**Kick-off memo: remote-controlled tracked brush mower**

Contractors who clear road banks and the ground under solar tables want the operator off the slope. We will make a radio-controlled petrol brush mower on rubber tracks, 500 a year, sold and serviced by our dealers.

What it has to do:

- Nominal cut 1,000 mm wide, with the height set by radio from 25 to 150 mm.
- Pass under panel edges 800 mm above the ground.
- Fit a trailer bed 1,600 mm wide and 1,300 mm long. Mass no more than 400 kg.
- Climb 25 degrees, and travel at 3.5 km/h or more on the level. Stand on a 35 degree bank on any heading without tipping.
- Traction power 2,400 W in all. On-board electrics 24 V, to suit the dealers' chargers.
- Run two hours at full engine power on one filling.
- Blade tips no faster than 95 m/s.
- One stop button on the machine halts blades, tracks and lift. So does loss of the radio signal.
- Work in dust, wet chaff and rain, in air up to 40 °C.

The engine is under contract: vertical shaft, 30 N·m at 3,600 rpm, 24 V starter and recoil start. Its shaft is 25.4 mm with a 6.35 mm key, and its base takes four M10 bolts on a 254 mm circle.

Dealers have hand tools and a hoist. They must be able to change blades and belts without lifting the engine out.

Works cost is to stay under €5,500 a machine at this volume. Processes and suppliers are open.

---

## What the slope and the trailer ask

I plan on 315 kg, an estimate. On 25 degrees, with a tenth of the load as rolling resistance, the tracks must pull 3,090 N × (0.423 + 0.1 × 0.906) = 1,590 N. The 800 mm height and the 1,300 mm length are the tight limits. The 35 degree bank asks for little mass beyond the end wheels.

## Layout: the engine rides on the deck

| Question | Chosen | Alternative, and why it loses |
|---|---|---|
| Blades | Two, on staggered spindles | One 1,000 mm blade, with the same clearances at both ends, makes the machine about 1,500 mm long |
| Engine | On the deck, lifted with it | On the frame, a 125 mm change of height over the 252 mm from clutch to nearest spindle tilts the belt by 26 degrees |
| Track drive | Two electric gearmotors | Hydraulic pumps on the lifted engine need pressure hoses that follow the lift |
| Deck lift | Four cranks as a parallelogram | A deck hinged at one end tilts 9 degrees for 125 mm over its 797 mm |
| Tank | Beside the engine | On top of it, the 113 mm body reaches about 816 mm |

The price is that the lift carries engine, clutch and alternator too, about 152 kg in all by estimate.

## Two blades and one belt

The spindles stand 494 mm apart across and 143 mm apart along the machine. The tip circles have a radius of 252.6 mm, so they overlap by 11 mm across the cut and still pass 9 mm apart. Side by side they would collide without timing.

Equal pulleys would put the tips at 95.2 m/s. A 140 mm clutch pulley driving 160 mm spindle pulleys gives 3,150 rpm and 83 m/s. Each blade may take the whole engine torque: 30 × 160/140 = 34 N·m.

The B-section belt needs 30 N·m / 0.070 m = 429 N between its strands. A sprung idler keeps 300 N in the slack side, so the tight side carries 729 N. The clutch pulley has 148 degrees of wrap.

The deck is 4 mm sheet over three ribs and two stringers, 6 × 60 mm, with a 6 mm doubler at each spindle. The engine stands on a folded hat section that spans the belts. I estimate the first natural frequency at 92 Hz, against 60 Hz from the crankshaft; this is still to be tested.

## Lifting 152 kg level

With the 160 mm arms level, the deck asks 152 × 9.81 × 0.16 = 239 N·m. Two 4,000 N actuators act there on about 76 mm, which gives 605 N·m. Fully lowered they have only 51 mm and give 406 N·m, against 211 needed. Their screws hold without power.

A 70 mm stroke turns the cranks 55.6 degrees and moves the deck 149 mm. The far cranks are joined by a cross tube. Tie rods pull the near cranks along, so these rods work in tension.

The deck hangs on the tops of slots in its lugs, so a hump lifts the deck and not the machine. Raised, it lies 18 mm below the gear cases. The skids meet rubber buffers after 5 mm of float, before the deck can touch.

## Tracks, sprockets and the walls that hold them

An 11-tooth sprocket on a 60 mm pitch has a radius of 105 mm. The climb needs 795 N × 0.105 m = 83 N·m a side. A 1,200 W, 3,000 rpm motor through 28:1 gives 96 N·m rated and 150 N·m peak, at 107 rpm or 4.2 km/h. Its 8 N·m brake holds 224 N·m at the sprocket.

Peak pull is 150/0.105 = 1,430 N, acting 67 mm outboard of the middle of the output bearing. That bends the 30 mm shaft with 96 N·m, or 36 MPa from the pull alone. A 6 mm plate spreads the load into the 4 mm wall and runs down to carry the near beam bracket.

The side walls are folded pans, with tubes welded inside their flanges against twist. A plate closes the near end wall to a box. The far track axles slide 20 mm each way for tension.

## Materials and processes at 500 a year

| Pieces | Material | Process, and what it asks |
|---|---|---|
| Walls, deck, engine plate, track beams | S235, 4 and 5 mm | Laser and press brake; one inside radius of 5 mm |
| Crank plates, deck lugs, actuator ears | S355, 6 and 8 mm | Laser; flat outlines, welded |
| Control box shell, back and tray | DC01, 2 mm | Laser and brake |
| Track wheels, 3,000 a year | Ductile iron | Sand casting; rim, faces and bearing seats turned |
| Spindles, axles, pins | C45 | Turned |
| Spindle housings, spindle and charge pulleys | Aluminium 6061-T6 | Turned from billet |
| Blades, sprockets | Wear steel, 450 HB | Laser; blades bent and ground |
| Skirts | EPDM, 5 mm | Steel-rule die |
| Skirt chains | Steel chain, 6 mm | Bought in lengths of four links; welded to the skirt's strip, then zinc-plated with it |
| Sprocket covers | S235, 3 mm | Laser; flat, bolted on |

The cost aim decides for folded sheet, which needs no tools of its own, and for stock units: a 12 litre generator tank, lead-acid batteries and catalogue actuators. Engine, tracks, gearmotors, clutch, alternator, controller and bearings are bought too.

## Current, cables and the stop circuit

The drives draw 100 A at rated load and the relay board about 7 A. The alternator gives 80 A, and two 12 V, 40 Ah batteries in series give the rest. Slim batteries keep the control box 126 mm deep, which limits both length and overhang.

The stop button opens the supply of contactor, clutch, relays and brakes. Drives and lift lose power, the brakes close, the clutch brakes the blades and the ignition is earthed.

The engine's loom arches from the frame to the deck, and the fuel hose lies in a loop; both have slack for the 149 mm of lift. Motor cables leave the box through notches open at the top, so they drop in with their plugs on.

## Building it and changing a belt

1. Weld and coat the frame.
2. Hang the cranks; fit wheels, gearmotors, sprockets, tracks and sprocket covers.
3. Build deck, engine and belts on the bench, and bring them up into the frame from below.
4. Pin cranks, tie rods and actuators.
5. Fit the electrics, then hoops and tank.

A 184 × 164 mm hatch under the clutch lets the clutch out downward and the blade belt pass under it; the engine plate's ends open once their covers are unscrewed. The 11 mm high blade belt has 14 mm to pass between the right pulley and the engine plate's wall.

## Check against the memo

| Target | Verdict |
|---|---|
| Cut 1,000 mm nominal | Met: 999 mm over the tips |
| Height of cut 25 to 150 mm | Met: 21 to 170 mm |
| 1,600 × 1,300 × 800 mm | Met: 1,410 over the tension lugs, 1,150 long, 716 high with the deck raised |
| 400 kg | To be tested: 315 kg estimated |
| 25 degrees | Torque met, 83 of 96 N·m; grip to be tested |
| 3.5 km/h | Met: 4.2 km/h |
| No tipping at 35 degrees | To be tested: 44 degrees estimated at worst, deck raised and box downhill |
| 2,400 W, 24 V | Met: two 1,200 W motors; two 12 V batteries in series |
| Two hours | To be tested: 11.3 kW at 300 g/kWh burns 4.5 l/h, so 12 litres last 2.7 h |
| Tips under 95 m/s | Met: 83 m/s |
| Stop button; radio loss | Button met by the circuit; the receiver's failsafe to be tested |
| Dust, rain, 40 °C | To be tested: box estimated 12 K above the air |
| Blades and belts with the engine in place | Met: blades unbolt from below; the 184 × 164 mm hatch lets out the clutch and frees the belts |
| €5,500 | Not costed; folded sheet and stock units serve it, but parts and labour must be added up before release |

Trade-offs I accept, save where I name what must change before release; the model still lacks the lower foot bars:

- Float shrinks to 5 mm at full height.
- The foot bar's underside is then 190 mm up, so a foot can pass under it: keeping feet from the blades is missed. A lower bar there, and another under the control box, where only rubber and loose chains bar the way to the blades, must stop the foot, yet give way upward as the deck comes down or a ramp begins. Their hinges and stops have to be worked out; a foot probe must settle how low they hang, and they may flatten growth before the cut.
- At the deck's ends rubber alone is a weak screen in front of the blades, so 46 steel chains hang side by side outside each skirt. They end 5.5 mm above its lower edge, so they reach no further in than the rubber. Thrown stones still need a test.
- Rigid blades pass a strike into the deck. That spindles, housings and blade bolts stand it isn't shown: the impact load has to be worked out before release, and whatever proves too weak made stronger.
- One belt drives both blades.
- An open sprocket can draw a hand in where the track meets it. On each side a fixed cover on four posts fills the track's loop above the beam; it stands 10 mm from the track at the sprocket, and further off only toward the wheels. Inboard the side wall bars the way, but leaves up to 54 mm open behind the rising track at its near edge, which a welded shield closes. A notch in the shield lets a socket reach the near axle's inboard bolt; only the beam's cheek lies behind it. Whether the loop packs with wet chaff is to be tested.
- Long steep work drains the batteries.
- The beam bracket welds see an estimated 144 MPa when the machine turns on uneven ground; this is to be tested. Repeated at every turn, it lies above the endurance limit of fillet welds, so this stays open: their fatigue life must be calculated first, and if it is too short, the brackets need a larger section or longer welds.

design.py (build123d, millimetres) builds the pieces and their assembly, and ends with product, the parts list, where each made piece names the folder of its shop programs. Its other words: bodies: what moves as one, the first standing still; joins: how the copies of a body hold; joints: a tree, each at 0 in the pose drawn; stops: copies that meet at the end of a range; loops: pins that close a linkage; couples: gears, screws, belts and cables; followers: pushed along until they touch; rolls: how it runs on the floor; springs: their two ends; cables: drawn only; order: each copy with the way it comes from, and how far; show: about six seconds of the product at work; along: threaded on before the wire is fixed; yearly: how many are made in a year; spec: the ratings, loads, sizes and flows of such a product; drives: what moves each axis; tolerances: datums, sizes and fits that matter, by piece. Part 1 of 5:

FILE: design.py
"""Radio-controlled tracked brush mower, 1,000 mm cut. x runs across, y along travel from the control box end, z up."""

import math
from bisect import bisect
from functools import cache
from itertools import accumulate

from build123d import *


SIDES = (-1, 1)  # left, right
CLEARANCE = {3: 3.4, 4: 4.5, 5: 5.5, 6: 6.6, 8: 9, 10: 11, 12: 13.5, 16: 16.5}  # holes for screws
SEAT_GRIP, JOURNAL_GRIP = 0.02, 0.01  # interference of the bearing ring that turns under its load: N7 seat in a wheel, k6 journal on a spindle
RING_SLIP = 0.015  # play of the ring that stands: g6 axle, H7 housing
FLOAT = 0.3  # behind the second outer ring of a pair, so that the shoulders can't preload the bearings

# Frame
PLATE = 4  # frame and deck sheet, bent at a radius of BEND_R
BEND_R = 5
FRAME_HALF = 550
FRAME_LENGTH = 800
RIM_Z = 470
SILL_Z = 190
WALL_FLANGE = 24
WALL_IN = FRAME_HALF - PLATE
END_HALF = FRAME_HALF - WALL_FLANGE
END_FLANGE = 35
END_TOP = RIM_Z - PLATE
NEAR_WALL_Z = 325
FAR_WALL_Z = 360
TUBE_WALL, TUBE_WIDTH = 2.5, WALL_FLANGE - PLATE  # tubes that close the walls' flanges against twist
POST, SILL, RIM_TUBE, RIM_TUBE_Y = 40, 60, 20, 200
POST_HEIGHT = RIM_Z - SILL_Z - 2 * (PLATE + BEND_R)
POST_Y = (PLATE + POST, FRAME_LENGTH - PLATE - POST)  # the faces that look at each other
BRACKET = 80  # square tube from wall to beam
BRACKET_MITRE = 35
BRACKET_Y = (215, 580)
BRACKET_LAND = 12
NUT_NOTCH = (24, 14)  # in the plate that closes the near wall, for a spanner under each screw of the top flange
BUFFER_D, BUFFER_T, BUFFER_STUD, BUFFER_SEAT, BUFFER_SEAT_T = 25, 10, 10, 44, 15  # the skids meet these before the raised deck meets anything else
BUFFER_X, BUFFER_Y = 535, (88, 740)

# Tracks
TRACK_X = 631
TRACK_WIDTH = 130
TRACK_PITCH = 60
TRACK_LINKS = 39
CORD = 8  # from the running face to the cords
CARCASS = 16
TREAD = 14
SPROCKET_Y, SPROCKET_Z = 135, 352
SPROCKET_TEETH = 11
SPROCKET_ROOT = 97
SPROCKET_TIP = 108
SPROCKET_T = 15
SPROCKET_BOLT_R = 36
SPROCKET_BOLTS = 5
HUB_D, HUB_FLANGE_D, HUB_FLANGE_T, HUB_BACK = 50, 92, 12, 39.5
POCKET_HALF, HORN_IN, HORN_WIDTH = 9.5, 21, 12  # the rims run on the rubber between the pockets and the guide horns
WHEEL_D, WHEEL_RIM, WHEEL_WEB = 184, 38, 8
WHEEL_RIM_IN, WHEEL_HUB_D, WHEEL_HUB_HALF = 166, 66, 24
WHEEL_POCKET = ((WHEEL_HUB_D + 3, WHEEL_WEB / 2, 4), (WHEEL_RIM_IN - 3, WHEEL_WEB / 2, 4))
WHEEL_Z = WHEEL_D / 2 + CARCASS + TREAD
WHEEL_Y = (30, 408, 786)
WHEEL_BEARING = (20, 47, 14)  # 6204-2RS C3
AXLE_HALF, AXLE_COLLAR, AXLE_THREAD, AXLE_TAP = 39, 26, 12, 25
SPACER_BORE, SPACER_D, SHIM_T = 20.2, 28, 0.5  # shims are added or left out to suit the folded beam
BEAM_HALF, BEAM_T, BEAM_SLOT = 45, 5, 23
BEAM_TOP = 170
BEAM_CHEEK = 38
TENSION_TRAVEL = 20  # each way
JACK_T, JACK_BLOCK, JACK_BLOCK_T, JACK_LUG_Y = 15, 36, 20, 716
JACK_OFFSET = 15  # from the cheek, so that a ring spanner goes over head and nut
COVER_X, COVER_T, COVER_FAR = 670, 3, 740  # the sprocket's cover stands in the track's loop, outboard of the guide horns
COVER_WHEELS = ((SPROCKET_Y, SPROCKET_Z, SPROCKET_ROOT - 10), (WHEEL_Y[0], WHEEL_Z, WHEEL_D / 2 - 12), (WHEEL_Y[2], WHEEL_Z, WHEEL_D / 2 - 32))  # its gap widens toward the far wheel, for the track's sag and the axle's travel
COVER_POSTS, COVER_POST_D, COVER_TAP = [(50, 260), (262, 350), (350, 230), (655, 212)], 16, 26

# Gearmotors
OUTPUT_D = 30
MOTOR_OFFSET = 55
GEARBOX_PILOT, GEARBOX_HOLE = 72, 72.4
GEARBOX_PLATE_D, GEARBOX_PLATE_T = 200, 6
GEARBOX_BOLTS = [(34 * a, 34 * b) for a in SIDES for b in SIDES]
SPUR_RATIO, PLANET_RATIO = 4, 7
KEY_W, KEY_H, KEY_SINK, KEY_RISE = 8, 7, 4, 3.3  # DIN 6885 A
RETAINER_D, RETAINER_T = 44, 10

# Deck lift
PIVOT_Y = (380, 720)
PIVOT_Z = 350
LIFT_ARM, LIFT_ANGLE = 160, 28  # raised, the arms stand this far above level
PIN_ARM, PIN_LEAN = 80, 21
TUBE_ARM, TUBE_LEAN = 102, 29
CRANK_T, CRANK_EYE_R, CRANK_HUB_R = 8, 15, 28
INNER_CRANK_X, OUTER_CRANK_X = 466, 505
CRANK_HUB_D, CRANK_HUB_BORE = 36, 25
CRANK_HUB_LENGTH = OUTER_CRANK_X + CRANK_T - INNER_CRANK_X
SLEEVE_D, BUSH_LENGTH, BUSH_FLANGE = 21, 18, 1.2
BOSS_X, PIVOT_BOSS_D = 517, 70
SLEEVE_X = 462
PIVOT_SHIM = (22, 32, 2)  # one at each end of a hub; either goes to the other end to suit the welded frame
CROSS_TUBE_D, CROSS_TUBE_WALL = 18, 3
PIN_HOLE, PIN_D, PIN_HEAD, PIN_GROOVE = 10, 9.75, 16, 8
PIN_TIP, CLIP_ROOM = 3.6, 1.05  # DIN 6799 groove
DECK_FLOAT = 50  # the deck hangs on the tops of its slots, and rises this far over a hump or until the skids meet the buffers
LUG_SLOT, LUG_FOOT, LUG_LAP = 10.5, (-16, 64), 60  # the far lugs' slots guide the deck fore and aft
FLOAT_PLAY = (-2, 6)  # of a near pin in its window: 3.7 toward the far end with either end of the deck up, and 2 each way for the weldments
ARM_TIP = (-LIFT_ARM * math.cos(math.radians(LIFT_ANGLE)), LIFT_ARM * math.sin(math.radians(LIFT_ANGLE)))
ARM_PIN = (PIN_ARM * math.sin(math.radians(PIN_LEAN)), PIN_ARM * math.cos(math.radians(PIN_LEAN)))
ARM_TUBE = (TUBE_ARM * math.sin(math.radians(TUBE_LEAN)), TUBE_ARM * math.cos(math.radians(TUBE_LEAN)))
LUG_Y = [y + ARM_TIP[0] for y in PIVOT_Y]
LUG_Z = PIVOT_Z + ARM_TIP[1]
PIN_Y = [y + ARM_PIN[0] for y in PIVOT_Y]
PIN_Z = PIVOT_Z + ARM_PIN[1]
TIE_X = 458.5
ROD_END_WIDTH, ROD_END_REACH = 14, 43  # SI 10
TIE_ROD = 290
ACTUATOR_X, ACTUATOR_Y, ACTUATOR_Z = 490, 380, 500
ACTUATOR_EYE, STROKE = 24, 70  # the limit switches at both ends of the stroke end the deck's travel
ACTUATOR_LENGTH = math.hypot(PIN_Y[1] - ACTUATOR_Y, PIN_Z - ACTUATOR_Z)
LUG_T = 6
SHELF_X, SHELF_Y, SHELF_Z, GUSSET_TOP = 470, 330, 450, 510
EAR_X = (ACTUATOR_X - ACTUATOR_EYE / 2 - 0.5 - LUG_T, ACTUATOR_X + ACTUATOR_EYE / 2 + 0.5)

# Deck, fully raised
DECK_HALF = 516
DECK_Y = (71, 868)  # each skirt hangs further from the blades than it can swing
DECK_MID = sum(DECK_Y) / 2
DECK_Z = 276
DECK_UNDER = DECK_Z - PLATE
DECK_EDGE_Z = 160
DECK_LIP = 42
DECK_RETURN = 26
SKIRT_T, SKIRT_HALF, SKIRT_TOP, SKIRT_HEIGHT = 5, 489, 264, 99
STRIP_WIDTH = 26
SKIRT_BOLT_Z = 251
SKIRT_BOLT_X = (-476, -238, 0, 238, 476)
CHAIN_LINKS, CHAIN_WIRE, CHAIN_WIDTH, CHAIN_PITCH, CHAIN_Y = 4, 6, 20, 18.5, -10  # chains outside each skirt, no longer than it
CHAIN_X = [21.6 * (k - 22.5) for k in range(46)]  # side by side; the skirt's bolts lie between them
SKID_WIDTH, SKID_T, SKID_R, SKID_TIP, SKID_ANGLE = 32, 6, 15, 20, 30
BAR_D, BAR_WALL, BAR_Y, BAR_Z = 40, 2, 994, 210  # a foot bar, whose face is 220 from the nearer blade at every height of cut
BAR_ARM_Y, BAR_ARM_HALF, BAR_PLUG_GRIP = 790, 36, 1.2
HATCH_AT, HATCH, HATCH_LAP = (124, 334), (184, 164), 24  # under the clutch, for changing it and both belts
HATCH_SCREWS = [(a * (HATCH[0] + HATCH_LAP) / 2, b * (HATCH[1] + HATCH_LAP) / 2) for a in SIDES for b in (-1, 0, 1)]
SPINDLES = ((-247, 398), (247, 541))
BLADE_Z, BLADE_T, BLADE_R = 170, 5, 253
BLADE_HALF, BLADE_EDGE, BLADE_BEVEL, BLADE_BOLT_X = 26, 130, 30, 33
WING_ANGLE, WING_R = 30, 13
SPINDLE_BEARING = (25, 52, 15)  # 6205-2RS C3
BOSS_D, BOSS_T, BOSS_HEIGHT = 90, 12, 26
LOWER_BEARING_Z = BLADE_Z + BLADE_T + BOSS_HEIGHT
UPPER_BEARING_Z = 264
HOUSING_D, HOUSING_FLANGE_D, HOUSING_FLANGE_T, HOUSING_BOLT_R = 66, 110, 12, 45
PULLEY_Z = UPPER_BEARING_Z + SPINDLE_BEARING[2]
PULLEY_HEIGHT = 32
SPINDLE_Z = BLADE_Z + BLADE_T + 1.5
SPINDLE_LENGTH = PULLEY_Z + PULLEY_HEIGHT - 1.5 - SPINDLE_Z
SPINDLE_COLLAR, SPINDLE_KEY, SPINDLE_TAP = 32, 20, 28
SPINDLE_KEY_Z = (12.5, SPINDLE_LENGTH - 15)
BELT_B, BELT_A = (17, 11, 3.5), (13, 8, 2.8)  # ISO 4184 top width, height, depth of the pitch line
GROOVE_FLANK = 19
BLADE_BELT_Z, CHARGE_BELT_Z = 298, 354
CLUTCH_PITCH_D, SPINDLE_PITCH_D, CHARGE_PITCH_D, ALTERNATOR_PITCH_D = 140, 160, 120, 60

# Sprung idler on the slack side of the blade belt
IDLER_PIVOT, IDLER_ARM, SPRING_ARM = (-130, 450), (108, -45), (100, 145)
IDLER_AT = (IDLER_PIVOT[0] + IDLER_ARM[0], IDLER_PIVOT[1] + IDLER_ARM[1])
IDLER_D, IDLER_WIDTH = 125, 25
IDLER_BEARING = (17, 40, 12)  # 6203-2RS
IDLER_ARM_Z, IDLER_HUB_LENGTH, IDLER_SLEEVE = DECK_Z + BUSH_FLANGE + 0.3, 38, 41
IDLER_SEAT = BLADE_BELT_Z - IDLER_BEARING[2] / 2 - IDLER_ARM_Z
IDLER_SWING = (-8, 10)  # back to lay the belt on, and forward as it wears
PEG_R, PEG_ANGLE, PEG_SLOT = 95, 30, 13.4  # a screw head in a curved slot ends the swing
STUD_SPIGOT = 20
SPRING_WIRE, SPRING_D, SPRING_COILS, SPRING_FREE, SPRING_FITTED = 4.5, 34, 18, 135, 185  # 450 N, which keeps 300 N in the slack side
SPRING_Z = DECK_Z + 30
SPRING_EAR_X, SPRING_Y = IDLER_PIVOT[0] + SPRING_ARM[0] - 12, IDLER_PIVOT[1] + SPRING_ARM[1]
SPRING_X = SPRING_EAR_X - 1.9  # the middle of the hook's wire
EYE_X, EYE_BOLT, SPRING_LUG_X = SPRING_X - SPRING_FITTED - 3.8, 110, -262

# Engine and alternator
ENGINE_AT = (110, 330)
ENGINE_Z = 370
ENGINE_BOLTS = [(90 * a, 90 * b) for a in SIDES for b in SIDES]  # M10 on a 254 circle
CRANK_D, CRANK_KEY, CRANK_KEY_RISE = 25.4, 6.35, 3  # SAE one inch power take-off
CHARGE_PULLEY_TOP, CHARGE_PULLEY_HEIGHT = 364, 21
CLUTCH_TOP = CHARGE_PULLEY_TOP - CHARGE_PULLEY_HEIGHT
CLUTCH_STOP_R = 84
CLUTCH_LEAD_AT, CLUTCH_LEAD_Z, CLUTCH_LEAD_HOLE = (250, 420), 340, 14
ALTERNATOR_AT = (-168, 345)
ALTERNATOR_EAR = 85
DRAW_Z, DRAW_LUG_X = 400, -338
BED_HALF, BED_Y, BED_FOOT = 355, (211, 643), 38  # the engine plate; the belt passes between its far wall and the right pulley
BED_MID = sum(BED_Y) / 2
BED_BOLTS = [(x, y) for y in (BED_Y[0] - 20, BED_Y[1] + 20) for x in (-320, 0, 320)]
BED_RIB, BED_RIB_DEEP, BED_RIB_X, BED_RIB_Y = 32, 52, 220, 450  # ribs under its top, beside the engine's bolts; they clear the pulleys by a belt's height
RIB_RELIEF = (40, 10)  # in the cross rib, for lifting the belt over the idler's pivot bolt
RIB_T, RIB_DEPTH, RIB_PLAY, STRINGER_END = 6, 60, 0.2, 12  # a grid under the deck, which carries the engine plate's walls and ends out to the sides
RIB_Y = (BED_Y[0] + PLATE / 2, 473, BED_Y[1] - PLATE / 2)
SEAT_T, SEAT_INBOARD, SEAT_NEAR = 6, 90, 72  # a doubler in the grid round each spindle
HOUSING_Z = DECK_UNDER - SEAT_T
GUARD_FOOT, GUARD_SCREW_X, GUARD_SCREW_Z, GUARD_SCREW_Y = 34, 22, 346, (-180, -70, 70, 180)  # the covers that close its ends and brace it to the deck
GUARD_PLAY = 3  # in their slots
RECOIL_Z = 288
COWL_Z, COWL_WALL = 164, 4
COWL_ROWS = [(COWL_Z, -134, 138, -138, 292, 3.4), (210, -133, 137, -137, 288, 3.4), (236, -132, 136, -136, 268, 3.5), (250, -131, 135, -135, 232, 3.6),
             (257, -130, 134, -135, 196, 3.6), (262, -128, 132, -133, 164, 3.6)]  # height, left, right, near, far, fullness
COWL_NECK = [(COWL_ROWS[-1][0], -127, 131, -132, 150, 3.4), (RECOIL_Z - 7, -117, 117, -117, 117, 2)]
RECOIL_NUTS = [(107, angle) for angle in range(-90, 270, 60)]

# Fuel tank and its hoops
TANK_AT = (-279, 402)
TANK_Z, TANK_T = 616, 1
TANK_FLANGE, TANK_BODY, TANK_CORNER, TANK_DRAFT = (346, 605), (292, 552), 34, 14
TANK_HEIGHT, TANK_CROWN = 53, 3000
BEAD_X, BEAD_FLOOR, BEAD_DEPTH, BEAD_FLANK, BEAD_R = 78, 16, 3, 30, 6
TANK_DEPTH, SUMP_DEPTH, SUMP_Y = 42, 18, -180
TANK_BOLTS = [(162 * a, 275 * b) for a in SIDES for b in SIDES]
NECK_HOLE, NECK_THREAD, NECK_HEIGHT = 56.2, 60, 15
GAUGE_TILT, GAUGE_HOLE, GAUGE_SCREW_X = 3.7, 30, 29
GAUGE_BOSS_D, GAUGE_BOSS, GAUGE_TAP = 10, 14, 8
MOUNT_HOLE, MOUNT_D, MOUNT_T, MOUNT_SQUEEZE = 14, 20, 3, 0.5  # rubber grommets in the flange
TAP_HOLE, TAP_BOSS = 16.2, 10
HOOP, HOOP_WALL, HOOP_R = 20, 2, 60
HOOP_X = [TANK_AT[0] + x for x, _ in TANK_BOLTS[::2]]
HOOP_Y = (26, FRAME_LENGTH - 26)
HOOP_TOP = TANK_Z - TANK_T - MOUNT_T
HOOP_BUSH, HOOP_BUSH_WALL, HOOP_BUSH_LENGTH = 10, 1.5, 30.5
HOOP_BUSH_TOP = TANK_T + MOUNT_T - MOUNT_SQUEEZE
FOOT_PITCH = 19

# Control box
BOX_X, BOX_Y, BOX_Z = (-402, 368), (-122, 4), (316, 506.5)
BOX_T, LID_T = 2, 1.5
BOX_FLOOR, BOX_FRONT, BOX_REAR = BOX_Z[0] + BOX_T, BOX_Y[0] + BOX_T, BOX_Y[1] - BOX_T
GASKET_T, GASKET_GAP, GASKET_WIDTH, DRIP_LIP = 3, 2, 8, 10
LID_UNDER = BOX_Z[1] + GASKET_GAP
LID_Z = LID_UNDER + LID_T
LEDGE, LEDGE_SCREW_IN = 15, 9
LEDGE_X = (BOX_X[0] + BOX_T + LEDGE_SCREW_IN, BOX_X[1] - BOX_T - LEDGE_SCREW_IN)
LEDGE_SCREW_Y = (-103, -15)
TAB_AT, TAB_REACH = (-32, -114), 6  # a battery of the largest size passes behind the tab and the strap lugs
LID_SCREWS = [*((x, y) for x in LEDGE_X for y in LEDGE_SCREW_Y), TAB_AT]
STOP_AT, METER_AT, SOCKET_AT = (289, -53), (195, -47), (-218, -43)
SOCKET_SCREW_X = 18
CONTROLLER_AT = (231, 402)
CONTROLLER_SCREWS = [(116 * a, 39 * b) for a in SIDES for b in SIDES]
SOCKETS = {"minus": (133, 8), "left motor": (160, 11), "left Hall": (183, 6), "radio": (205, 6), "right Hall": (227, 6), "right motor": (250, 11), "logic": (274, 6), "enable": (296, 6), "plus": (327, 8)}  # x and half width
CLAMP_SCREW, STOP_SCREW = (-215, 412), (67, 445)
BATTERY = (222, 106, 171)  # the 6-EVF-38 case
BATTERY_X = [BOX_X[0] + BOX_T + BATTERY[0] * k for k in (0.5, 1.5)]
BATTERY_Y = BOX_REAR - BATTERY[1] / 2
BATTERY_TOP = BOX_FLOOR + BATTERY[2]
POLE_AT, POLE, POLE_HEIGHT, POLE_TAP = (86, 32), 16, 6, 10  # terminals with M6 inserts
POLE_LUG_T, POLE_LUG_REACH, POLE_WASHER = 3, 22, (6.4, 12, 1.6)
POLE_BOOT_WALL, POLE_BOOT_HEIGHT, POLE_BOOT_REACH = 1.5, 16.5, 24
STRAP_WIDTH, STRAP_TONGUE, STRAP_PLAY = 25, 18, 0.6  # a strap over each battery, hooked in the box's back and drawn down at its front
STRAP_PAD, STRAP_PAD_T, STRAP_GAP = 40, 4, 3  # its screw is tightened until the pad is squeezed to this gap, which takes 450 N
STRAP_Z, STRAP_SCREW_Y, STRAP_DRAW = BATTERY_TOP + STRAP_GAP, TAB_AT[1], 7  # 2 mm of battery height take 4.3 of the screw's draw
SIDE_PAD_T, STOP_PLAY = 20, 4  # the pad takes up the batteries' width, and the stop's slot their length
FAN_AT, FAN, FAN_T, FAN_HOLE, FAN_FILTER_T = (CONTROLLER_AT[0], -78), 60, 25, 58, 6  # it blows up at the controller's fins, past the contacts, and out over the batteries
FAN_SCREWS = [(25 * a, 25 * b) for a in SIDES for b in SIDES]
VENT, VENT_Z, VENT_MAT_T = (50, 9), 498, 4  # 21 cm2 under the lid's drip lip; EN 62485-2 asks 5.4 for these batteries
VENT_X = [BATTERY_X[0] + k * BATTERY[0] / 4 for k in (-1, 1, 2, 3, 5)]
DRAINS, DRAIN_D = [(x, -109) for x in (-385, 30)], 5
NOTCH, GROMMET_Z = 30, 485  # open at the top, so that leads drop in with their plugs on
GROMMET_X = (160, 250, 290, 330)
PHASES, HALL, LIFT = (0, 4.5, 16), (4.2, -8, 6), (-4.2, -8, 5)  # where each cable lies in its grommet, and its diameter
EARTH, CONTROL = (0, 5, 9), (0, -5, 8)
FEED, RETURN, RADIO = (0, -5, 9), (0, 5, 9), (8.5, 0, 5)
LOOP_D, LOOP_Z, LOOP_Y = 26, GROMMET_Z - END_TOP, 26  # cable ties on the near wall's top and back
UPPER_LOOP_X, LOWER_LOOP_X, LOWER_LOOP_Z = GROMMET_X[:3], (50, -200), 355
CHARGE_FUSE_AT = (75, 497)
TRAY_X, TRAY_Y, TRAY_HEIGHT, TRAY_FOOT = (95, 345), -2, 128, 40
TRAY_SCREWS = [(x, TRAY_Y - 27) for x in (125, 315)]
BOARD_AT, BOARD, BOARD_T, BOARD_CORNER = (178, 390), (150, 104), 1.6, 3
BOARD_HOLES = [(x, 47 * b) for x in (-70, 0, 70) for b in SIDES]
STANDOFF = 10
PLUGS = {"engine": (-49, 52), "left lift": (-26, 52), "right lift": (-13, 52), "drive": (22, 52), "lid": (43, 52), "supply": (58, 52), "radio": (-36, -35.5), "fan": (29, -42)}  # on the board
PLUG_PEGS = {"engine": ((-6.3, 6.3), 6.6), "left lift": ((0,), 6.6), "right lift": ((0,), 6.6), "drive": ((-8.4, 8.4), 6.6), "lid": ((0,), 4.6), "supply": ((0,), 6.6)}  # Molex Mini-Fit and Micro-Fit sockets: across, and in from the edge
CONTACTOR_AT, DEVICE_SCREW_X = (303, 408), 32
FUSE_AT, FUSE_Z, FUSE_STUD = (68, -52), 466, 15  # on a shelf beside the plus pole
ENCLOSURE_AT, ENCLOSURE = (435, 25), (74, 152)
ENCLOSURE_Z = END_TOP + PLATE
ENCLOSURE_SEAM, ENCLOSURE_TOP, ENCLOSURE_WALL, ENCLOSURE_FIX_X = 48, 85, 2.5, 25
INLET_D, OUTLET_HOLE, TERMINAL_Z, POLE_PITCH = 26, 14, 20, 18
LOOM_TIE_Y = 205  # behind the right motor
RECEIVER_AT = (0, 26)  # y and z on the enclosure's left wall, where no steel shields it
FLAP_PIVOT = (56, 2.5)  # y, and z over the cover
ENCLOSURE_SCREWS = [(29 * a, 68 * b) for a in SIDES for b in SIDES]


# ---------------------------------------------------------------- Sketching and placing

def outline(*corners):
    """A face through corners (x, y), or (x, y, r) where the corner is rounded."""
    points, edges, ends = [Vector(*c[:2]) for c in corners], [], []
    for k, c in enumerate(corners):
        p, back, on = points[k], (points[k - 1] - points[k]).normalized(), (points[(k + 1) % len(points)] - points[k]).normalized()
        r, half = c[2] if len(c) > 2 else 0, math.radians(back.get_angle(on)) / 2
        ends.append((p + back * (r / math.tan(half)), p + on * (r / math.tan(half))))
        if r:
            edges.append(Edge.make_three_point_arc(ends[k][0], p + (back + on).normalized() * (r / math.sin(half) - r), ends[k][1]))
    edges += [Edge.make_line(ends[k - 1][1], ends[k][0]) for k in range(len(ends)) if (ends[k - 1][1] - ends[k][0]).length > 1e-6]
    face = Face(Wire(edges))
    return face if face.normal_at().Z > 0 else -face


def wrap(*wheels):
    """The arcs and straights of a band round wheels (x, y, r), anticlockwise; a wheel with negative r bears on its back."""
    ways, edges = [], []
    for (x, y, r), (u, v, s) in zip(wheels, wheels[1:] + wheels[:1]):
        ways.append(math.atan2(v - y, u - x) - math.acos((r - s) / math.hypot(u - x, v - y)))
    rim = lambda w, a: Vector(w[0] + w[2] * math.cos(a), w[1] + w[2] * math.sin(a))
    for k, w in enumerate(wheels):
        turn = (ways[k] - ways[k - 1]) % math.tau - math.tau * (w[2] < 0)
        edges.append(Edge.make_three_point_arc(rim(w, ways[k - 1]), rim(w, ways[k - 1] + turn / 2), rim(w, ways[k])))
        edges.append(Edge.make_line(rim(w, ways[k]), rim(wheels[(k + 1) % len(wheels)], ways[k])))
    return edges


def hull(*wheels):
    return Face(Wire(wrap(*wheels)))


def spun(*steps):
    """The half section of a round piece, from corners (diameter, z), ready to revolve about Z."""
    return Plane.XZ * outline(*((s[0] / 2, *s[1:]) for s in steps))


def tube_section(bore, d, z0, z1, c=0.5):
    """The half section of a ring with all four edges chamfered."""
    return spun((bore + 2 * c, z0), (d - 2 * c, z0), (d, z0 + c), (d, z1 - c), (d - 2 * c, z1), (bore + 2 * c, z1), (bore, z1 - c), (bore, z0 + c))


def block(x0, x1, y0, y1, z0, z1, r=0):
    """A box between limits, with its upright edges rounded."""
    return Solid.extrude(Pos(0, 0, z0) * outline((x0, y0, r), (x1, y0, r), (x1, y1, r), (x0, y1, r)), (0, 0, z1 - z0))


def rod(a, b, d):
    way = Vector(b) - Vector(a)
    return Solid.make_cylinder(d / 2, way.length, Plane(a, z_dir=way))


def post(x, y, z0, z1, d):
    return rod((x, y, z0), (x, y, z1), d)


def flange(a, b, t, r, height, over=0, up=1):
    """A flange folded square from the edge a to b of a sheet on the XY plane, which lies to the left of that edge. Its leg runs on by over at both ends, to close a corner."""
    a, b = Vector(*a), Vector(*b)
    along = (b - a).normalized()
    plane = Plane(a, x_dir=(along.Y, -along.X, 0), z_dir=along * -1)
    knee = outline((0, 0), (r + t, 0, r + t), (r + t, up * (r + t)), (r, up * (r + t)), (r, up * t, r), (0, up * t))
    leg = outline((r, up * (r + t)), (r + t, up * (r + t)), (r + t, up * height), (r, up * height))
    return Solid.extrude(plane * knee, b - a).fuse(Solid.extrude(plane.offset(over) * leg, b - a + along * (2 * over)))


def angle_section(a, b, t, r):
    """A folded angle with its heel at the origin and legs a along X and b along Y."""
    u, v = math.copysign(t, a), math.copysign(t, b)
    return outline((0, 0, r + t), (a, 0), (a, v), (u, v, r), (u, b), (0, b))


def channel_section(u0, u1, depth, t, r):
    """A folded channel with its back on X from u0 to u1 and its legs toward Y."""
    v = math.copysign(t, depth)
    return outline((u0, depth), (u0, 0, r + t), (u1, 0, r + t), (u1, depth), (u1 - t, depth), (u1 - t, v, r), (u0 + t, v, r), (u0 + t, depth))


def ring_of(count, r, start=90):
    return [(r * math.cos(math.radians(start + 360 * k / count)), r * math.sin(math.radians(start + 360 * k / count))) for k in range(count)]


def key_seat(d, length, z):
    """The room of a round-ended key in a shaft along Z, on its +Y side."""
    with BuildPart() as seat:
        with BuildSketch(Plane((0, d / 2 - KEY_SINK, z), x_dir=(0, 0, 1), z_dir=(0, 1, 0))):
            SlotOverall(length, KEY_W)
        extrude(amount=KEY_H)
    return seat.part


def groove(pitch_d, belt, z, rim):
    """The corners of a V-belt groove, from below upward, in a rim that stands this far over the belt's back."""
    top, height, sink = belt
    slope, d = math.tan(math.radians(GROOVE_FLANK)), pitch_d + 2 * (sink + rim)
    mouth, root = top / 2 + rim * slope, top / 2 - (height + 2) * slope
    return [(d, z - mouth), (d - 2 * (rim + height + 2), z - root), (d - 2 * (rim + height + 2), z + root), (d, z + mouth)]


def facing(point, way):
    """A place whose Z points this way."""
    return Location(Plane(point, x_dir=(0, 1, 0) if abs(Vector(way).X) > 0.9 else (1, 0, 0), z_dir=way))


def outboard(side, x, y, z, way=1):
    """A place on one side of the machine, with Y up and Z pointing outboard (way -1: inboard)."""
    return Location(Plane((side * x, y, z), x_dir=(0, side * way, 0), z_dir=(side * way, 0, 0)))


def upright(side, x, t, y, z):
    """The place of a plate t thick that stands along the machine, its inner face at x."""
    return Location(Plane((x if side > 0 else -x - t, y, z), x_dir=(0, 1, 0), z_dir=(1, 0, 0)))


UP, DOWN, NEAR, FAR = (0, 0, 1), (0, 0, -1), (0, -1, 0), (0, 1, 0)


def section(z, x0, x1, y0, y1, n):
    """A level outline that is widest at y = 0; n is 2 for an ellipse, 6 for nearly square."""
    x, half, edges = (x0 + x1) / 2, (x1 - x0) / 2, []
    for reach in (y1, y0):
        turns = [k * math.pi / 400 for k in range(401)]
        rise = [abs(math.sin(t)) ** (2 / n) if 0 < k < 400 else 0 for k, t in enumerate(turns)]
        fine = [Vector(x + half * math.copysign(abs(math.cos(t)) ** (2 / n), math.cos(t)), reach * r, z) for t, r in zip(turns, rise)]
        run = [0, *accumulate((b - a).length for a, b in zip(fine, fine[1:]))]
        spots = [(bisect(run, s := run[-1] * k / 16) - 1, s) for k in range(1, 16)]
        points = [fine[0], *(fine[i] + (fine[i + 1] - fine[i]) * ((s - run[i]) / (run[i + 1] - run[i])) for i, s in spots), fine[-1]]
        ways = [Vector(0, way * reach, 0).normalized() * (run[-1] / 16) for way in (1, -1)]
        edges.append(Edge.make_spline(points, ways, parameters=list(range(17)), scale=False))
    return Wire(edges)


def even(rows, count=24):
    """Rows at even steps, on curves that pass through the given ones and never overshoot them."""
    steps = [math.hypot(b[0] - a[0], max(abs(v - u) for u, v in zip(a[1:5], b[1:5]))) for a, b in zip(rows, rows[1:])]
    rates = [[(v - u) / h for u, v in zip(a, b)] for a, b, h in zip(rows, rows[1:], steps)]
    slopes = [rates[0], *([2 * p * q / (p + q) if p * q > 0 else 0 for p, q in zip(a, b)] for a, b in zip(rates, rates[1:])), rates[-1]]
    out = []
    for i in range(count):
        s, k = i * sum(steps) / (count - 1), 0
        while k < len(steps) - 1 and s > steps[k]:
            s, k = s - steps[k], k + 1
        t, h = s / steps[k], steps[k]
        out.append([(1 + 2 * t) * (1 - t) ** 2 * a + t * (1 - t) ** 2 * h * p + t * t * (3 - 2 * t) * b + t * t * (t - 1) * h * q for a, b, p, q in zip(rows[k], rows[k + 1], slopes[k], slopes[k + 1])])
    return out


def body(rows, wall=0):
    """A smooth solid through level outlines; with wall, the room under it."""
    return Solid.make_loft([section(*r) for r in even([(z - wall, x0 + wall, x1 - wall, y0 + wall, y1 - wall, n) for z, x0, x1, y0, y1, n in rows])])


# ---------------------------------------------------------------- Standard parts

HEX = {3: (5.5, 2, 2.4, 4), 4: (7, 2.8, 3.2, 5), 5: (8, 3.5, 4.7, 6.2), 6: (10, 4, 5.2, 7), 8: (13, 5.3, 6.8, 9.2), 10: (16, 6.4, 8.4, 11.4), 12: (18, 7.5, 10.8, 14.4), 16: (24, 10, 14.8, 19.6)}  # flats, head, nut, lock nut
WASHER = {5: (5.3, 15, 1.2), 6: (6.4, 18, 1.6), 10: (10.5, 20, 2), 12: (13, 24, 2.5), 16: (17, 30, 3)}
PAN = {3: (5.6, 2.4), 3.5: (6.6, 2.9), 4: (8, 3.1), 5: (9.5, 3.7)}
CLINCH = {4: (5.4, 7.9, 2), 5: (6.4, 8.7, 2), 6: (8.7, 11, 4)}  # shank, body, height
STANDOFF_D = 4.2


def hexagon(flats, height):
    with BuildPart() as head:
        with BuildSketch():
            RegularPolygon(flats / 2, 6, major_radius=False)
        extrude(amount=height)
        edge = flats * 0.062
        revolve(spun((0, 0), (flats - 0.01, 0), (flats * 1.156, edge), (flats * 1.156, height - edge), (flats - 0.01, height), (0, height)), mode=Mode.INTERSECT)
    return head.part


@cache
def make_bolt(d, length):
    with BuildPart() as bolt:
        add(hexagon(*HEX[d][:2]))
        revolve(spun((0, 0), (d, 0), (d, 0.6 - length), (d - 1.2, -length), (0, -length)))
    return bolt.part


def make_cap_screw():
    with BuildPart() as screw:
        revolve(spun((0, 8), (12, 8), (13, 7.5), (13, 0), (8, 0), (8, -15.4), (6.8, -16), (0, -16)))
        with BuildSketch(Plane.XY.offset(8)):
            RegularPolygon(3, 6, major_radius=False)
        extrude(amount=-4, mode=Mode.SUBTRACT)
    return screw.part


@cache
def make_nut(d, locking=True):
    flats, _, height, total = HEX[d]
    with BuildPart() as nut:
        add(hexagon(flats, height))
        if locking:
            revolve(spun((0, height), (flats * 0.94, height), (flats * 0.8, total), (0, total)))
        Hole(d / 2)
    return nut.part


@cache
def make_washer(d):
    bore, outside, t = WASHER[d]
    with BuildPart() as washer:
        add(post(0, 0, 0, t, outside))
        Hole(bore / 2)
    return washer.part


@cache
def make_pan_screw(d, length, pointed=False):
    head, height = PAN[d]
    tip, taper = (0.2 * d, 0.8 * d) if pointed else (0.77 * d, 0.12 * d)
    with BuildPart() as screw:
        revolve(spun((0, -length), (tip, -length), (d, taper - length), (d, 0), (head, 0), (head, 0.45 * height), (0.6 * head, height), (0, height)))
        add([block(-0.45 * d, 0.45 * d, -0.1 * d, 0.1 * d, height / 2, height), block(-0.1 * d, 0.1 * d, -0.45 * d, 0.45 * d, height / 2, height)], mode=Mode.SUBTRACT)
    return screw.part


@cache
def make_clinch_nut(d):
    shank, outside, height = CLINCH[d]
    with BuildPart() as nut:
        revolve(spun((d, -0.9), (shank, -0.9), (shank, 0), (outside, 0), (outside, height), (d, height)))
    return nut.part


def make_standoff():
    with BuildPart() as standoff:
        add(post(0, 0, 0, STANDOFF, STANDOFF_D))
        Hole(1.5)
    return standoff.part


def make_clip():
    with BuildPart() as clip:
        with BuildSketch():
            Circle(8)
            Circle(PIN_GROOVE / 2, mode=Mode.SUBTRACT)
            add(outline((0, -3.3), (3, -3.3), (9, -4), (9, 4), (3, 3.3), (0, 3.3)), mode=Mode.SUBTRACT)
        extrude(amount=1)
    return clip.part


def make_shim(bore=SPACER_BORE, d=SPACER_D, t=SHIM_T):
    with BuildPart() as shim:
        add(post(0, 0, 0, t, d))
        Hole(bore / 2)
    return shim.part


def make_cable_tie():
    """Its barbed foot snaps into a flange whose face is z = 0; the loop lies across Y."""
    with BuildPart() as tie:
        revolve(spun((0, -PLATE - 5), (4, -PLATE - 5), (7.6, -PLATE), (6.4, -PLATE), (6.4, 0), (16, 0), (9, 3), (0, 3)))
        add([block(-4, 4, -4, 4, 3, LOOP_Z), rod((0, -3, LOOP_Z), (0, 3, LOOP_Z), LOOP_D + 3)])
        add([rod((0, -4, LOOP_Z), (0, 4, LOOP_Z), LOOP_D), block(-1, 1, -4, 4, -PLATE - 3, -0.5)], mode=Mode.SUBTRACT)
    return tie.part


@cache
def make_inner_ring(bore, outside, width):
    with BuildPart() as ring:
        add(post(0, 0, 0, width, bore + 0.32 * (outside - bore)))
        Hole(bore / 2)
    return ring.part


@cache
def make_outer_ring(bore, outside, width):
    seal, lip = bore + 0.32 * (outside - bore) + 0.1, outside - 0.25 * (outside - bore)
    with BuildPart() as ring:
        revolve(spun((seal, 0.3), (lip, 0.3), (lip, 0), (outside, 0), (outside, width), (lip, width), (lip, width - 0.3), (seal, width - 0.3)))
    return ring.part


@cache
def make_key(length):
    with BuildPart() as key:
        add(key_seat(2 * KEY_SINK, length, 0))
    return key.part


# ---------------------------------------------------------------- Frame

def side_wall(inward):
    """A folded pan; X runs along the machine and Y up, the outer face lies on XY."""
    knee = BEND_R + PLATE
    y0, y1, z0, z1 = knee, FRAME_LENGTH - knee, SILL_Z + knee, RIM_Z - knee
    with BuildPart() as wall:
        with BuildSketch():
            add(outline((y0, z0), (y1, z0), (y1, z1), (y0, z1)))
            with Locations((SPROCKET_Y, SPROCKET_Z)):
                Circle(GEARBOX_HOLE / 2, mode=Mode.SUBTRACT)
                with Locations(GEARBOX_BOLTS):
                    Circle(CLEARANCE[10] / 2, mode=Mode.SUBTRACT)
            with Locations([(y, PIVOT_Z) for y in PIVOT_Y]):
                Circle(CLEARANCE[16] / 2, mode=Mode.SUBTRACT)
        extrude(amount=inward * PLATE)
        for a, b, over in (((y0, z0), (y1, z0), knee), ((y1, z1), (y0, z1), knee), ((y1, z0), (y1, z1), BEND_R - 0.4), ((y0, z1), (y0, z0), BEND_R - 0.4)):
            add(flange(a, b, PLATE, BEND_R, WALL_FLANGE, over, inward))
    return wall.part


def make_left_wall():
    return side_wall(1)


def make_right_wall():
    return side_wall(-1)


def box_tube(width, height, wall, length):
    """A cold-formed tube along Z."""
    with BuildPart() as tube:
        with BuildSketch():
            RectangleRounded(width, height, 2 * wall)
            RectangleRounded(width - 2 * wall, height - 2 * wall, wall, mode=Mode.SUBTRACT)
        extrude(amount=length)
    return tube.part


def make_wall_post():
    return box_tube(TUBE_WIDTH, POST, TUBE_WALL, POST_HEIGHT)


def make_sill_tube():
    return box_tube(TUBE_WIDTH, SILL, TUBE_WALL, POST_Y[1] - POST_Y[0])


def make_rim_tube():
    return box_tube(TUBE_WIDTH, RIM_TUBE, TUBE_WALL, POST_Y[1] - RIM_TUBE_Y)


def make_gearbox_plate():
    """It spreads the track's pull on the overhung sprocket into the wall, and runs down to carry the near beam bracket."""
    foot = [(BRACKET_Y[0] + s * BRACKET / 2 - SPROCKET_Y, BEAM_TOP - SPROCKET_Z, BRACKET_LAND) for s in SIDES]
    with BuildPart() as plate:
        extrude(hull((0, 0, GEARBOX_PLATE_D / 2), *foot), GEARBOX_PLATE_T)
        Hole(GEARBOX_HOLE / 2)
        with Locations(GEARBOX_BOLTS):
            Hole(CLEARANCE[10] / 2)
    return plate.part


def make_bracket_pad():
    """It carries the far beam bracket, which reaches below the wall."""
    half = BRACKET / 2 + BRACKET_LAND
    with BuildPart() as pad:
        add(block(-half, half, -half, half, 0, GEARBOX_PLATE_T, BRACKET_LAND))
    return pad.part


def make_cover_post():
    """It stands on the side wall and carries the sprocket's cover."""
    length = COVER_X - FRAME_HALF
    with BuildPart() as pillar:
        add(post(0, 0, 0, length, COVER_POST_D))
        add(post(0, 0, length - COVER_TAP, length, 8), mode=Mode.SUBTRACT)  # M8
    return pillar.part


def make_sprocket_shield():
    """It closes the gap between the side wall's near edge and the rising track, and is notched for the near axle's bolt; X runs along the machine and Y up."""
    with BuildPart() as shield:
        extrude(outline((-70, 90, 10), (8, 90), (8, 140, 6), (30, 140), (30, 310), (5, 310), (-70, 150, 10)), PLATE)
    return shield.part


def end_wall(low, inward, holes, lower_holes=()):
    """A channel across the machine, its top at z = 0 and its outer face at y = 0."""
    with BuildPart() as wall:
        extrude(Plane((0, 0, 0), x_dir=UP, z_dir=(-1, 0, 0)) * channel_section(low - END_TOP, 0, inward * END_FLANGE, PLATE, BEND_R), END_HALF, both=True)
        add([post(x, y, z, z + PLATE, CLEARANCE[d]) for z, places in ((-PLATE, holes), (low - END_TOP, lower_holes)) for x, y, d in places], mode=Mode.SUBTRACT)
    return wall.part


def foot_holes(y):
    return [(x + s * FOOT_PITCH, y, 6) for x in HOOP_X for s in SIDES]


NEAR_WALL_NUTS = foot_holes(HOOP_Y[0] - PLATE) + [(ENCLOSURE_AT[0] + s * ENCLOSURE_FIX_X, ENCLOSURE_AT[1] - PLATE, 4) for s in SIDES]
NEAR_WALL_HOLES = NEAR_WALL_NUTS + [(x, LOOP_Y - PLATE, 6) for x in UPPER_LOOP_X]
NEAR_WALL_LOWER_HOLES = [(s * (END_HALF - 150), LOOP_Y - PLATE, 6) for s in SIDES]  # drains
FAR_WALL_HOLES = foot_holes(PLATE - HOOP_Y[0])


def make_near_wall():
    return end_wall(NEAR_WALL_Z, 1, NEAR_WALL_HOLES, NEAR_WALL_LOWER_HOLES)


def make_near_wall_plate():
    """It closes the channel to a box, which takes the frame's twist off the corner welds; its top edge is y = 0."""
    width, depth = NUT_NOTCH
    with BuildPart() as plate:
        with BuildSketch():
            Rectangle(2 * END_HALF, END_TOP - NEAR_WALL_Z - 2 * PLATE, align=(Align.CENTER, Align.MAX))
            with Locations([(x, 0) for x, _, _ in NEAR_WALL_NUTS]):
                RectangleRounded(width, 2 * depth, 6, mode=Mode.SUBTRACT)
            with Locations([(x, LOWER_LOOP_Z - END_TOP + PLATE) for x in LOWER_LOOP_X]):
                Circle(CLEARANCE[6] / 2, mode=Mode.SUBTRACT)
        extrude(amount=PLATE)
    return plate.part


def make_far_wall():
    return end_wall(FAR_WALL_Z, -1, FAR_WALL_HOLES)


def make_buffer_seat():
    """A length of flat bar along Y, under the side wall's flange."""
    with BuildPart() as seat:
        add(block(-BUFFER_D / 2, BUFFER_D / 2, -BUFFER_SEAT / 2, BUFFER_SEAT / 2, -BUFFER_SEAT_T, 0))
        Hole(3)  # M6
    return seat.part


def make_buffer():
    """Its stud points to -Z."""
    with BuildPart() as buffer:
        revolve(spun((0, -BUFFER_STUD), (4.8, -BUFFER_STUD), (6, 0.6 - BUFFER_STUD), (6, 0), (BUFFER_D, 0), (BUFFER_D, BUFFER_T, 1.5), (0, BUFFER_T)))
    return buffer.part


def make_beam_bracket():
    """A square tube along Z, mitred so that its top is the short side."""
    slope = math.tan(math.radians(BRACKET_MITRE)) * BRACKET
    with BuildPart() as bracket:
        add(box_tube(BRACKET, BRACKET, PLATE, BRACKET))
        extrude(Plane.YZ * outline((-BRACKET / 2, BRACKET), (BRACKET / 2, BRACKET - slope), (BRACKET / 2, BRACKET)), BRACKET, both=True, mode=Mode.SUBTRACT)
    return bracket.part


def make_track_beam():
    """A channel along X from the near axle, open below; the wheels stand in slots of its top."""
    top, mid, far = BEAM_TOP - WHEEL_Z, WHEEL_Y[1] - WHEEL_Y[0], WHEEL_Y[2] - WHEEL_Y[0]
    start, end = -BEAM_CHEEK, far + TENSION_TRAVEL + BEAM_CHEEK
    with BuildPart() as beam:
        extrude(Plane.YZ.offset(start) * Pos(0, top) * channel_section(-BEAM_HALF, BEAM_HALF, -top - BEAM_CHEEK, BEAM_T, BEND_R), end - start, dir=(1, 0, 0))
        with BuildSketch(Plane.XZ):
            with Locations(((start + end) / 2, 0)):
                SlotOverall(end - start, 2 * BEAM_CHEEK)
            add(outline((10, 0), (far - 10, 0), (far - 10, top), (10, top)))
            with Locations((0, 0), (mid, 0)):
                Circle(CLEARANCE[AXLE_THREAD] / 2, mode=Mode.SUBTRACT)
            with Locations((far, 0)):
                SlotCenterToCenter(2 * TENSION_TRAVEL, CLEARANCE[AXLE_THREAD], mode=Mode.SUBTRACT)
        extrude(amount=BEAM_HALF, both=True, mode=Mode.INTERSECT)
        add([block(x - reach, x + reach, -BEAM_SLOT, BEAM_SLOT, top - BEAM_T, top, 8) for x, reach in ((0, 90), (mid, 90), (far, 90 + TENSION_TRAVEL))], mode=Mode.SUBTRACT)
    return beam.part


def make_tension_lug():
    """X points away from the beam's cheek."""
    with BuildPart() as lug:
        extrude(outline((-JACK_OFFSET, -15), (14, -15, 6), (14, 15, 6), (-JACK_OFFSET, 15)), JACK_T)
        Hole(5)  # M10
    return lug.part


def make_tension_block():
    with BuildPart() as plate:
        add(block(-JACK_BLOCK / 2, JACK_BLOCK / 2, -JACK_BLOCK / 2, JACK_BLOCK / 2, 0, JACK_BLOCK_T, 4))
        Hole(CLEARANCE[AXLE_THREAD] / 2)
    return plate.part


def make_pivot_boss():
    with BuildPart() as boss:
        revolve(tube_section(CLEARANCE[16], PIVOT_BOSS_D, 0, WALL_IN - BOSS_X))
    return boss.part

def make_loom_bracket():
    """It lies under the breaker's enclosure, and holds the engine's loom behind the right motor."""
    half, reach = ENCLOSURE_FIX_X + 9, LOOM_TIE_Y - ENCLOSURE_AT[1]
    with BuildPart() as bracket:
        extrude(outline((-half, -11, 4), (half, -11, 4), (half, 14, 10), (14, 70, 20), (14, reach + 12, 8), (-14, reach + 12, 8), (-14, 70, 20), (-half, 14, 10)), PLATE)
        with Locations([(s * ENCLOSURE_FIX_X, 0) for s in SIDES]):
            Hole(CLEARANCE[4] / 2)
        with Locations((0, reach)):
            Hole(CLEARANCE[6] / 2)
    return bracket.part


def make_actuator_shelf():
    with BuildPart() as shelf:
        add(block((SHELF_X - END_HALF) / 2, (END_HALF - SHELF_X) / 2, 0, ACTUATOR_Y - SHELF_Y, 0, LUG_T, 2))
    return shelf.part


def make_actuator_gusset():
    """It hooks over the wall's rim; X runs outboard from the shelf's inner edge."""
    rim, top, lip = RIM_Z - SHELF_Z, GUSSET_TOP - SHELF_Z, END_HALF - SHELF_X
    with BuildPart() as gusset:
        extrude(outline((0, 0, 3), (lip, 0), (lip, rim), (lip + 15, rim), (lip + 15, rim + 6, 2), (12, top, 3), (0, top, 3)), LUG_T)
    return gusset.part


def make_actuator_ear():
    """The pin is the origin."""
    back, foot = SHELF_Y - ACTUATOR_Y, SHELF_Z + LUG_T - ACTUATOR_Z
    with BuildPart() as ear:
        extrude(outline((back, foot), (-4, foot), (22, 15, 15), (back + 12, 15, 8), (back, 4)), LUG_T)
        Hole(PIN_HOLE / 2)
    return ear.part


# ---------------------------------------------------------------- Tracks and their wheels

def track_wheels(out):
    """The three wheels that turn the track, at this distance outside its running face."""
    return (SPROCKET_Y, SPROCKET_Z, SPROCKET_ROOT + out), (WHEEL_Y[0], WHEEL_Z, WHEEL_D / 2 + out), (WHEEL_Y[2], WHEEL_Z, WHEEL_D / 2 + out)


def make_track():
    """Chevron lugs on both sides of a centre rib; inside, a pocket for each tooth and a pair of guide horns on each steel core."""
    cords = wrap(*track_wheels(CORD))
    run = [0, *accumulate(e.length for e in cords)]
    first = cords[0] @ 0
    crest = (SPROCKET_ROOT + CORD) * math.atan2(first.X - SPROCKET_Y, first.Y - SPROCKET_Z)

    def link(k):
        s = (crest + k * run[-1] / TRACK_LINKS) % run[-1]
        i = bisect(run, s) - 1
        point, way = cords[i] @ ((s - run[i]) / cords[i].length), cords[i] % ((s - run[i]) / cords[i].length)
        return Plane(point, x_dir=way, z_dir=(way.Y, -way.X, 0))

    half, skin = TRACK_WIDTH / 2, CARCASS - CORD
    lug = [(-26, 13), (-2, 13), (2, 30), (24, half + 4), (-2, half + 4), (-14, 42), (-26, 34)]
    lug = Solid.extrude_taper(Pos(0, 0, skin - 5) * Face(Wire.make_polygon(lug)), (0, 0, TREAD + 5), 10)
    lugs = [lug, lug.mirror(Plane.XZ)]
    horns = [Solid.extrude(Plane.XZ.offset(-HORN_IN * s) * outline((-13, -CORD + 3), (13, -CORD + 3), (6, -CORD - 20), (-6, -CORD - 20)), (0, HORN_WIDTH * s, 0)) for s in SIDES]
    pocket = block(-18, 18, -POCKET_HALF, POCKET_HALF, -CORD - 4, 4)
    with BuildPart() as tread:
        add([link(k + 0.5) * shape for k in range(TRACK_LINKS) for shape in lugs])
        extrude(hull(*track_wheels(CARCASS + TREAD - 0.02)), half - 0.5, both=True, mode=Mode.INTERSECT)
    with BuildPart() as track:
        extrude(hull(*track_wheels(CARCASS)), half, both=True)
        extrude(hull(*track_wheels(CARCASS + TREAD)), 8, both=True)
        extrude(hull(*track_wheels(0)), half, both=True, mode=Mode.SUBTRACT)
        add([*tread.solids(), *(link(k + 0.5) * shape for k in range(TRACK_LINKS) for shape in horns)])
        add([link(k) * pocket for k in range(TRACK_LINKS)], mode=Mode.SUBTRACT)
    return track.part


def make_sprocket():
    with BuildPart() as sprocket:
        with BuildSketch():
            Circle(SPROCKET_ROOT)
            with PolarLocations(0, SPROCKET_TEETH, 90):
                add(outline((SPROCKET_ROOT - 6, -18), (SPROCKET_TIP, -8, 4), (SPROCKET_TIP, 8, 4), (SPROCKET_ROOT - 6, 18)))
            Circle(HUB_D / 2 + 0.15, mode=Mode.SUBTRACT)
            with Locations(ring_of(SPROCKET_BOLTS, SPROCKET_BOLT_R)):
                Circle(CLEARANCE[8] / 2, mode=Mode.SUBTRACT)
            with Locations(ring_of(SPROCKET_BOLTS, 65, -90)):
                Circle(17, mode=Mode.SUBTRACT)
        extrude(amount=SPROCKET_T)
    return sprocket.part


def make_sprocket_cover():
    """It fills the track's loop above the beam; X runs along the machine and Y up."""
    with BuildPart() as cover:
        extrude(hull(*COVER_WHEELS), COVER_T)
        add(block(-100, COVER_FAR, BEAM_TOP + 2, 500, 0, COVER_T), mode=Mode.INTERSECT)
        with Locations(COVER_POSTS):
            Hole(CLEARANCE[8] / 2)
    return cover.part


def keyway(d, z0, z1, w=KEY_W, rise=KEY_RISE):
    """The keyway of a hub along Z, on its +Y side."""
    return block(-w / 2, w / 2, 0, d / 2 + rise, z0, z1)


def make_sprocket_hub():
    """The sprocket seats on z = 0."""
    with BuildPart() as hub:
        revolve(spun((OUTPUT_D + 1, -HUB_BACK), (HUB_D - 2, -HUB_BACK), (HUB_D, 1 - HUB_BACK), (HUB_D, -HUB_FLANGE_T - 2), (HUB_D + 4, -HUB_FLANGE_T), (HUB_FLANGE_D - 1, -HUB_FLANGE_T), (HUB_FLANGE_D, 0.5 - HUB_FLANGE_T),
                     (HUB_FLANGE_D, -0.5), (HUB_FLANGE_D - 1, 0), (HUB_D - 0.1, 0), (HUB_D - 0.1, SPROCKET_T - 1), (HUB_D - 2, SPROCKET_T), (OUTPUT_D + 1, SPROCKET_T), (OUTPUT_D, SPROCKET_T - 0.5), (OUTPUT_D, 0.5 - HUB_BACK)))
        with Locations(ring_of(SPROCKET_BOLTS, SPROCKET_BOLT_R)):
            Hole(4)  # M8
        add(keyway(OUTPUT_D, -HUB_BACK, SPROCKET_T), mode=Mode.SUBTRACT)
    return hub.part


def make_retainer():
    """The thick washer that holds a hub on its shaft."""
    with BuildPart() as washer:
        add(post(0, 0, 0, RETAINER_T, RETAINER_D))
        Hole(CLEARANCE[12] / 2)
    return washer.part


def make_wheel():
    """A cast wheel with a turned rim and two bearing seats."""
    seat, width = WHEEL_BEARING[1] - SEAT_GRIP, WHEEL_BEARING[2]
    rim, hub = WHEEL_RIM / 2, WHEEL_HUB_HALF
    half = lambda depth: [(seat - 6, hub - depth), (seat, hub - depth), (seat, hub - 0.7), (seat + 1.4, hub), (WHEEL_HUB_D, hub), *WHEEL_POCKET, (WHEEL_RIM_IN, rim), (WHEEL_D - 2, rim), (WHEEL_D, rim - 1)]
    with BuildPart() as wheel:
        revolve(spun(*half(width), *((d, -z, *r) for d, z, *r in half(width + FLOAT)[::-1])))
    return wheel.part


def make_axle():
    d, _, width = WHEEL_BEARING
    seat = WHEEL_HUB_HALF - width
    half = [(AXLE_COLLAR, seat), (d - RING_SLIP, seat), (d - RING_SLIP, WHEEL_HUB_HALF), (d - 0.2, WHEEL_HUB_HALF + 0.5), (d - 0.2, AXLE_HALF - 0.7), (d - 1.6, AXLE_HALF), (AXLE_THREAD, AXLE_HALF), (AXLE_THREAD, AXLE_HALF - AXLE_TAP), (10.2, AXLE_HALF - AXLE_TAP)]
    with BuildPart() as axle:
        revolve(spun(*half, *((a, -z) for a, z in half[::-1])))
    return axle.part


def make_axle_spacer():
    with BuildPart() as spacer:
        revolve(tube_section(SPACER_BORE, SPACER_D, 0, BEAM_HALF - BEAM_T - WHEEL_HUB_HALF - SHIM_T))
    return spacer.part


# The gearmotor is bought complete. Its origin is the output axis in the wall's inner face, with Z outboard
HUB_SEAT = TRACK_X - SPROCKET_T / 2 - WALL_IN
SHAFT_END = HUB_SEAT + SPROCKET_T - 1.5
OUTPUT_KEY, OUTPUT_KEY_Z = 40, HUB_SEAT - 13


def make_gear_case():
    with BuildPart() as case:
        extrude(hull((0, 0, 58), (0, MOTOR_OFFSET, 53)), -84, dir=UP)
        fillet(case.edges().group_by(Axis.Z)[0], 5)
        revolve(spun((0, 0), (GEARBOX_PILOT, 0), (GEARBOX_PILOT, 33), (GEARBOX_PILOT - 2, 34), (0, 34)))
        add([block(-4, 4, MOTOR_OFFSET + 45, MOTOR_OFFSET + 57, z, z + 8) for z in (-70, -44)])
        extrude(Pos(0, 0, -44) * hull((0, 0, 48), (0, MOTOR_OFFSET, 17)), 24, dir=UP, mode=Mode.SUBTRACT)
        add([post(0, 0, 10, 34, 62), post(0, 0, -20, 10, 54), post(0, 0, -58, -44, 47), post(0, MOTOR_OFFSET, -60, -44, 20.1), post(0, MOTOR_OFFSET, -80, -60, 92), post(0, MOTOR_OFFSET, -84, -80, 20)], mode=Mode.SUBTRACT)
        add([post(x, y, -18, 0, 10) for x, y in GEARBOX_BOLTS], mode=Mode.SUBTRACT)
    return case.part


def make_output_shaft():
    """With its spur wheel, drawn at the pitch circle."""
    wheel, collar = 2 * MOTOR_OFFSET * SPUR_RATIO / (SPUR_RATIO + 1) - 0.4, HUB_SEAT - HUB_BACK
    with BuildPart() as shaft:
        revolve(spun((0, -57), (19.96, -57), (19.96, -43.9), (28, -43.9), (28, -42), (wheel, -42), (wheel, -22), (36, -22), (36, 9.9), (29.96, 9.9), (29.96, 26.1), (36, 26.1), (36, collar),
                     (OUTPUT_D - 0.03, collar), (OUTPUT_D - 0.03, SHAFT_END - 1), (OUTPUT_D - 2, SHAFT_END), (12, SHAFT_END), (12, SHAFT_END - 28), (0, SHAFT_END - 28)))
        add(key_seat(OUTPUT_D, OUTPUT_KEY, OUTPUT_KEY_Z), mode=Mode.SUBTRACT)
    return shaft.part


@cache
def make_ring(bore, d, width):
    """A bearing or lip seal inside a bought unit."""
    with BuildPart() as ring:
        revolve(tube_section(bore, d, 0, width))
    return ring.part


def make_planet_carrier():
    """With its three planets and the spur pinion, drawn at their pitch circles."""
    with BuildPart() as carrier:
        revolve(spun((0, -66), (64, -66), (64, -60.1), (20, -60.1), (20, -43.9), (21.8, -43.9), (21.8, -21), (0, -21)))
        add([post(x, y, -79, -66, 37.4) for x, y in ring_of(3, 26.4)])
    return carrier.part


def make_motor_housing():
    with BuildPart() as housing:
        revolve(spun((35, -84), (104, -84), (104, -94), (100, -96), (100, -202), (104, -204), (104, -214), (35, -214), (35, -203), (92, -203), (92, -95), (35, -95)))
        with PolarLocations(0, 18, 10):
            add(block(49, 52, -1.5, 1.5, -204, -94))
        add(block(-14, 14, -68, -48, -200, -164, 3))  # keyed socket for the three phases, Hall sensors and brake
    return housing.part


def make_motor_stator():
    with BuildPart() as stator:
        revolve(spun((57, -184), (62, -184), (62, -194, 3), (86, -194, 3), (86, -184), (92, -184), (92, -114), (86, -114), (86, -104, 3), (62, -104, 3), (62, -114), (57, -114)))
    return stator.part


def make_motor_rotor():
    """With the sun pinion and the brake disc."""
    with BuildPart() as rotor:
        revolve(spun((0, -67), (14.96, -67), (14.96, -95.1), (20, -95.1), (20, -114), (56, -114), (56, -184), (20, -184), (20, -202.9), (14.96, -202.9), (14.96, -217), (68, -217), (68, -222), (0, -222)))
    return rotor.part


def make_hall_ring():
    with BuildPart() as ring:
        revolve(spun((38, -203), (58, -203), (58, -198), (38, -198)))
        add([block(x - 2, x + 2, y - 2, y + 2, -198, -186) for x, y in ring_of(3, 25)])
    return ring.part


def make_motor_brake():
    with BuildPart() as brake:
        revolve(spun((72, -214), (88, -214), (88, -248, 4), (0, -248), (0, -244), (26, -244), (26, -222.3), (72, -222.3)))
    return brake.part
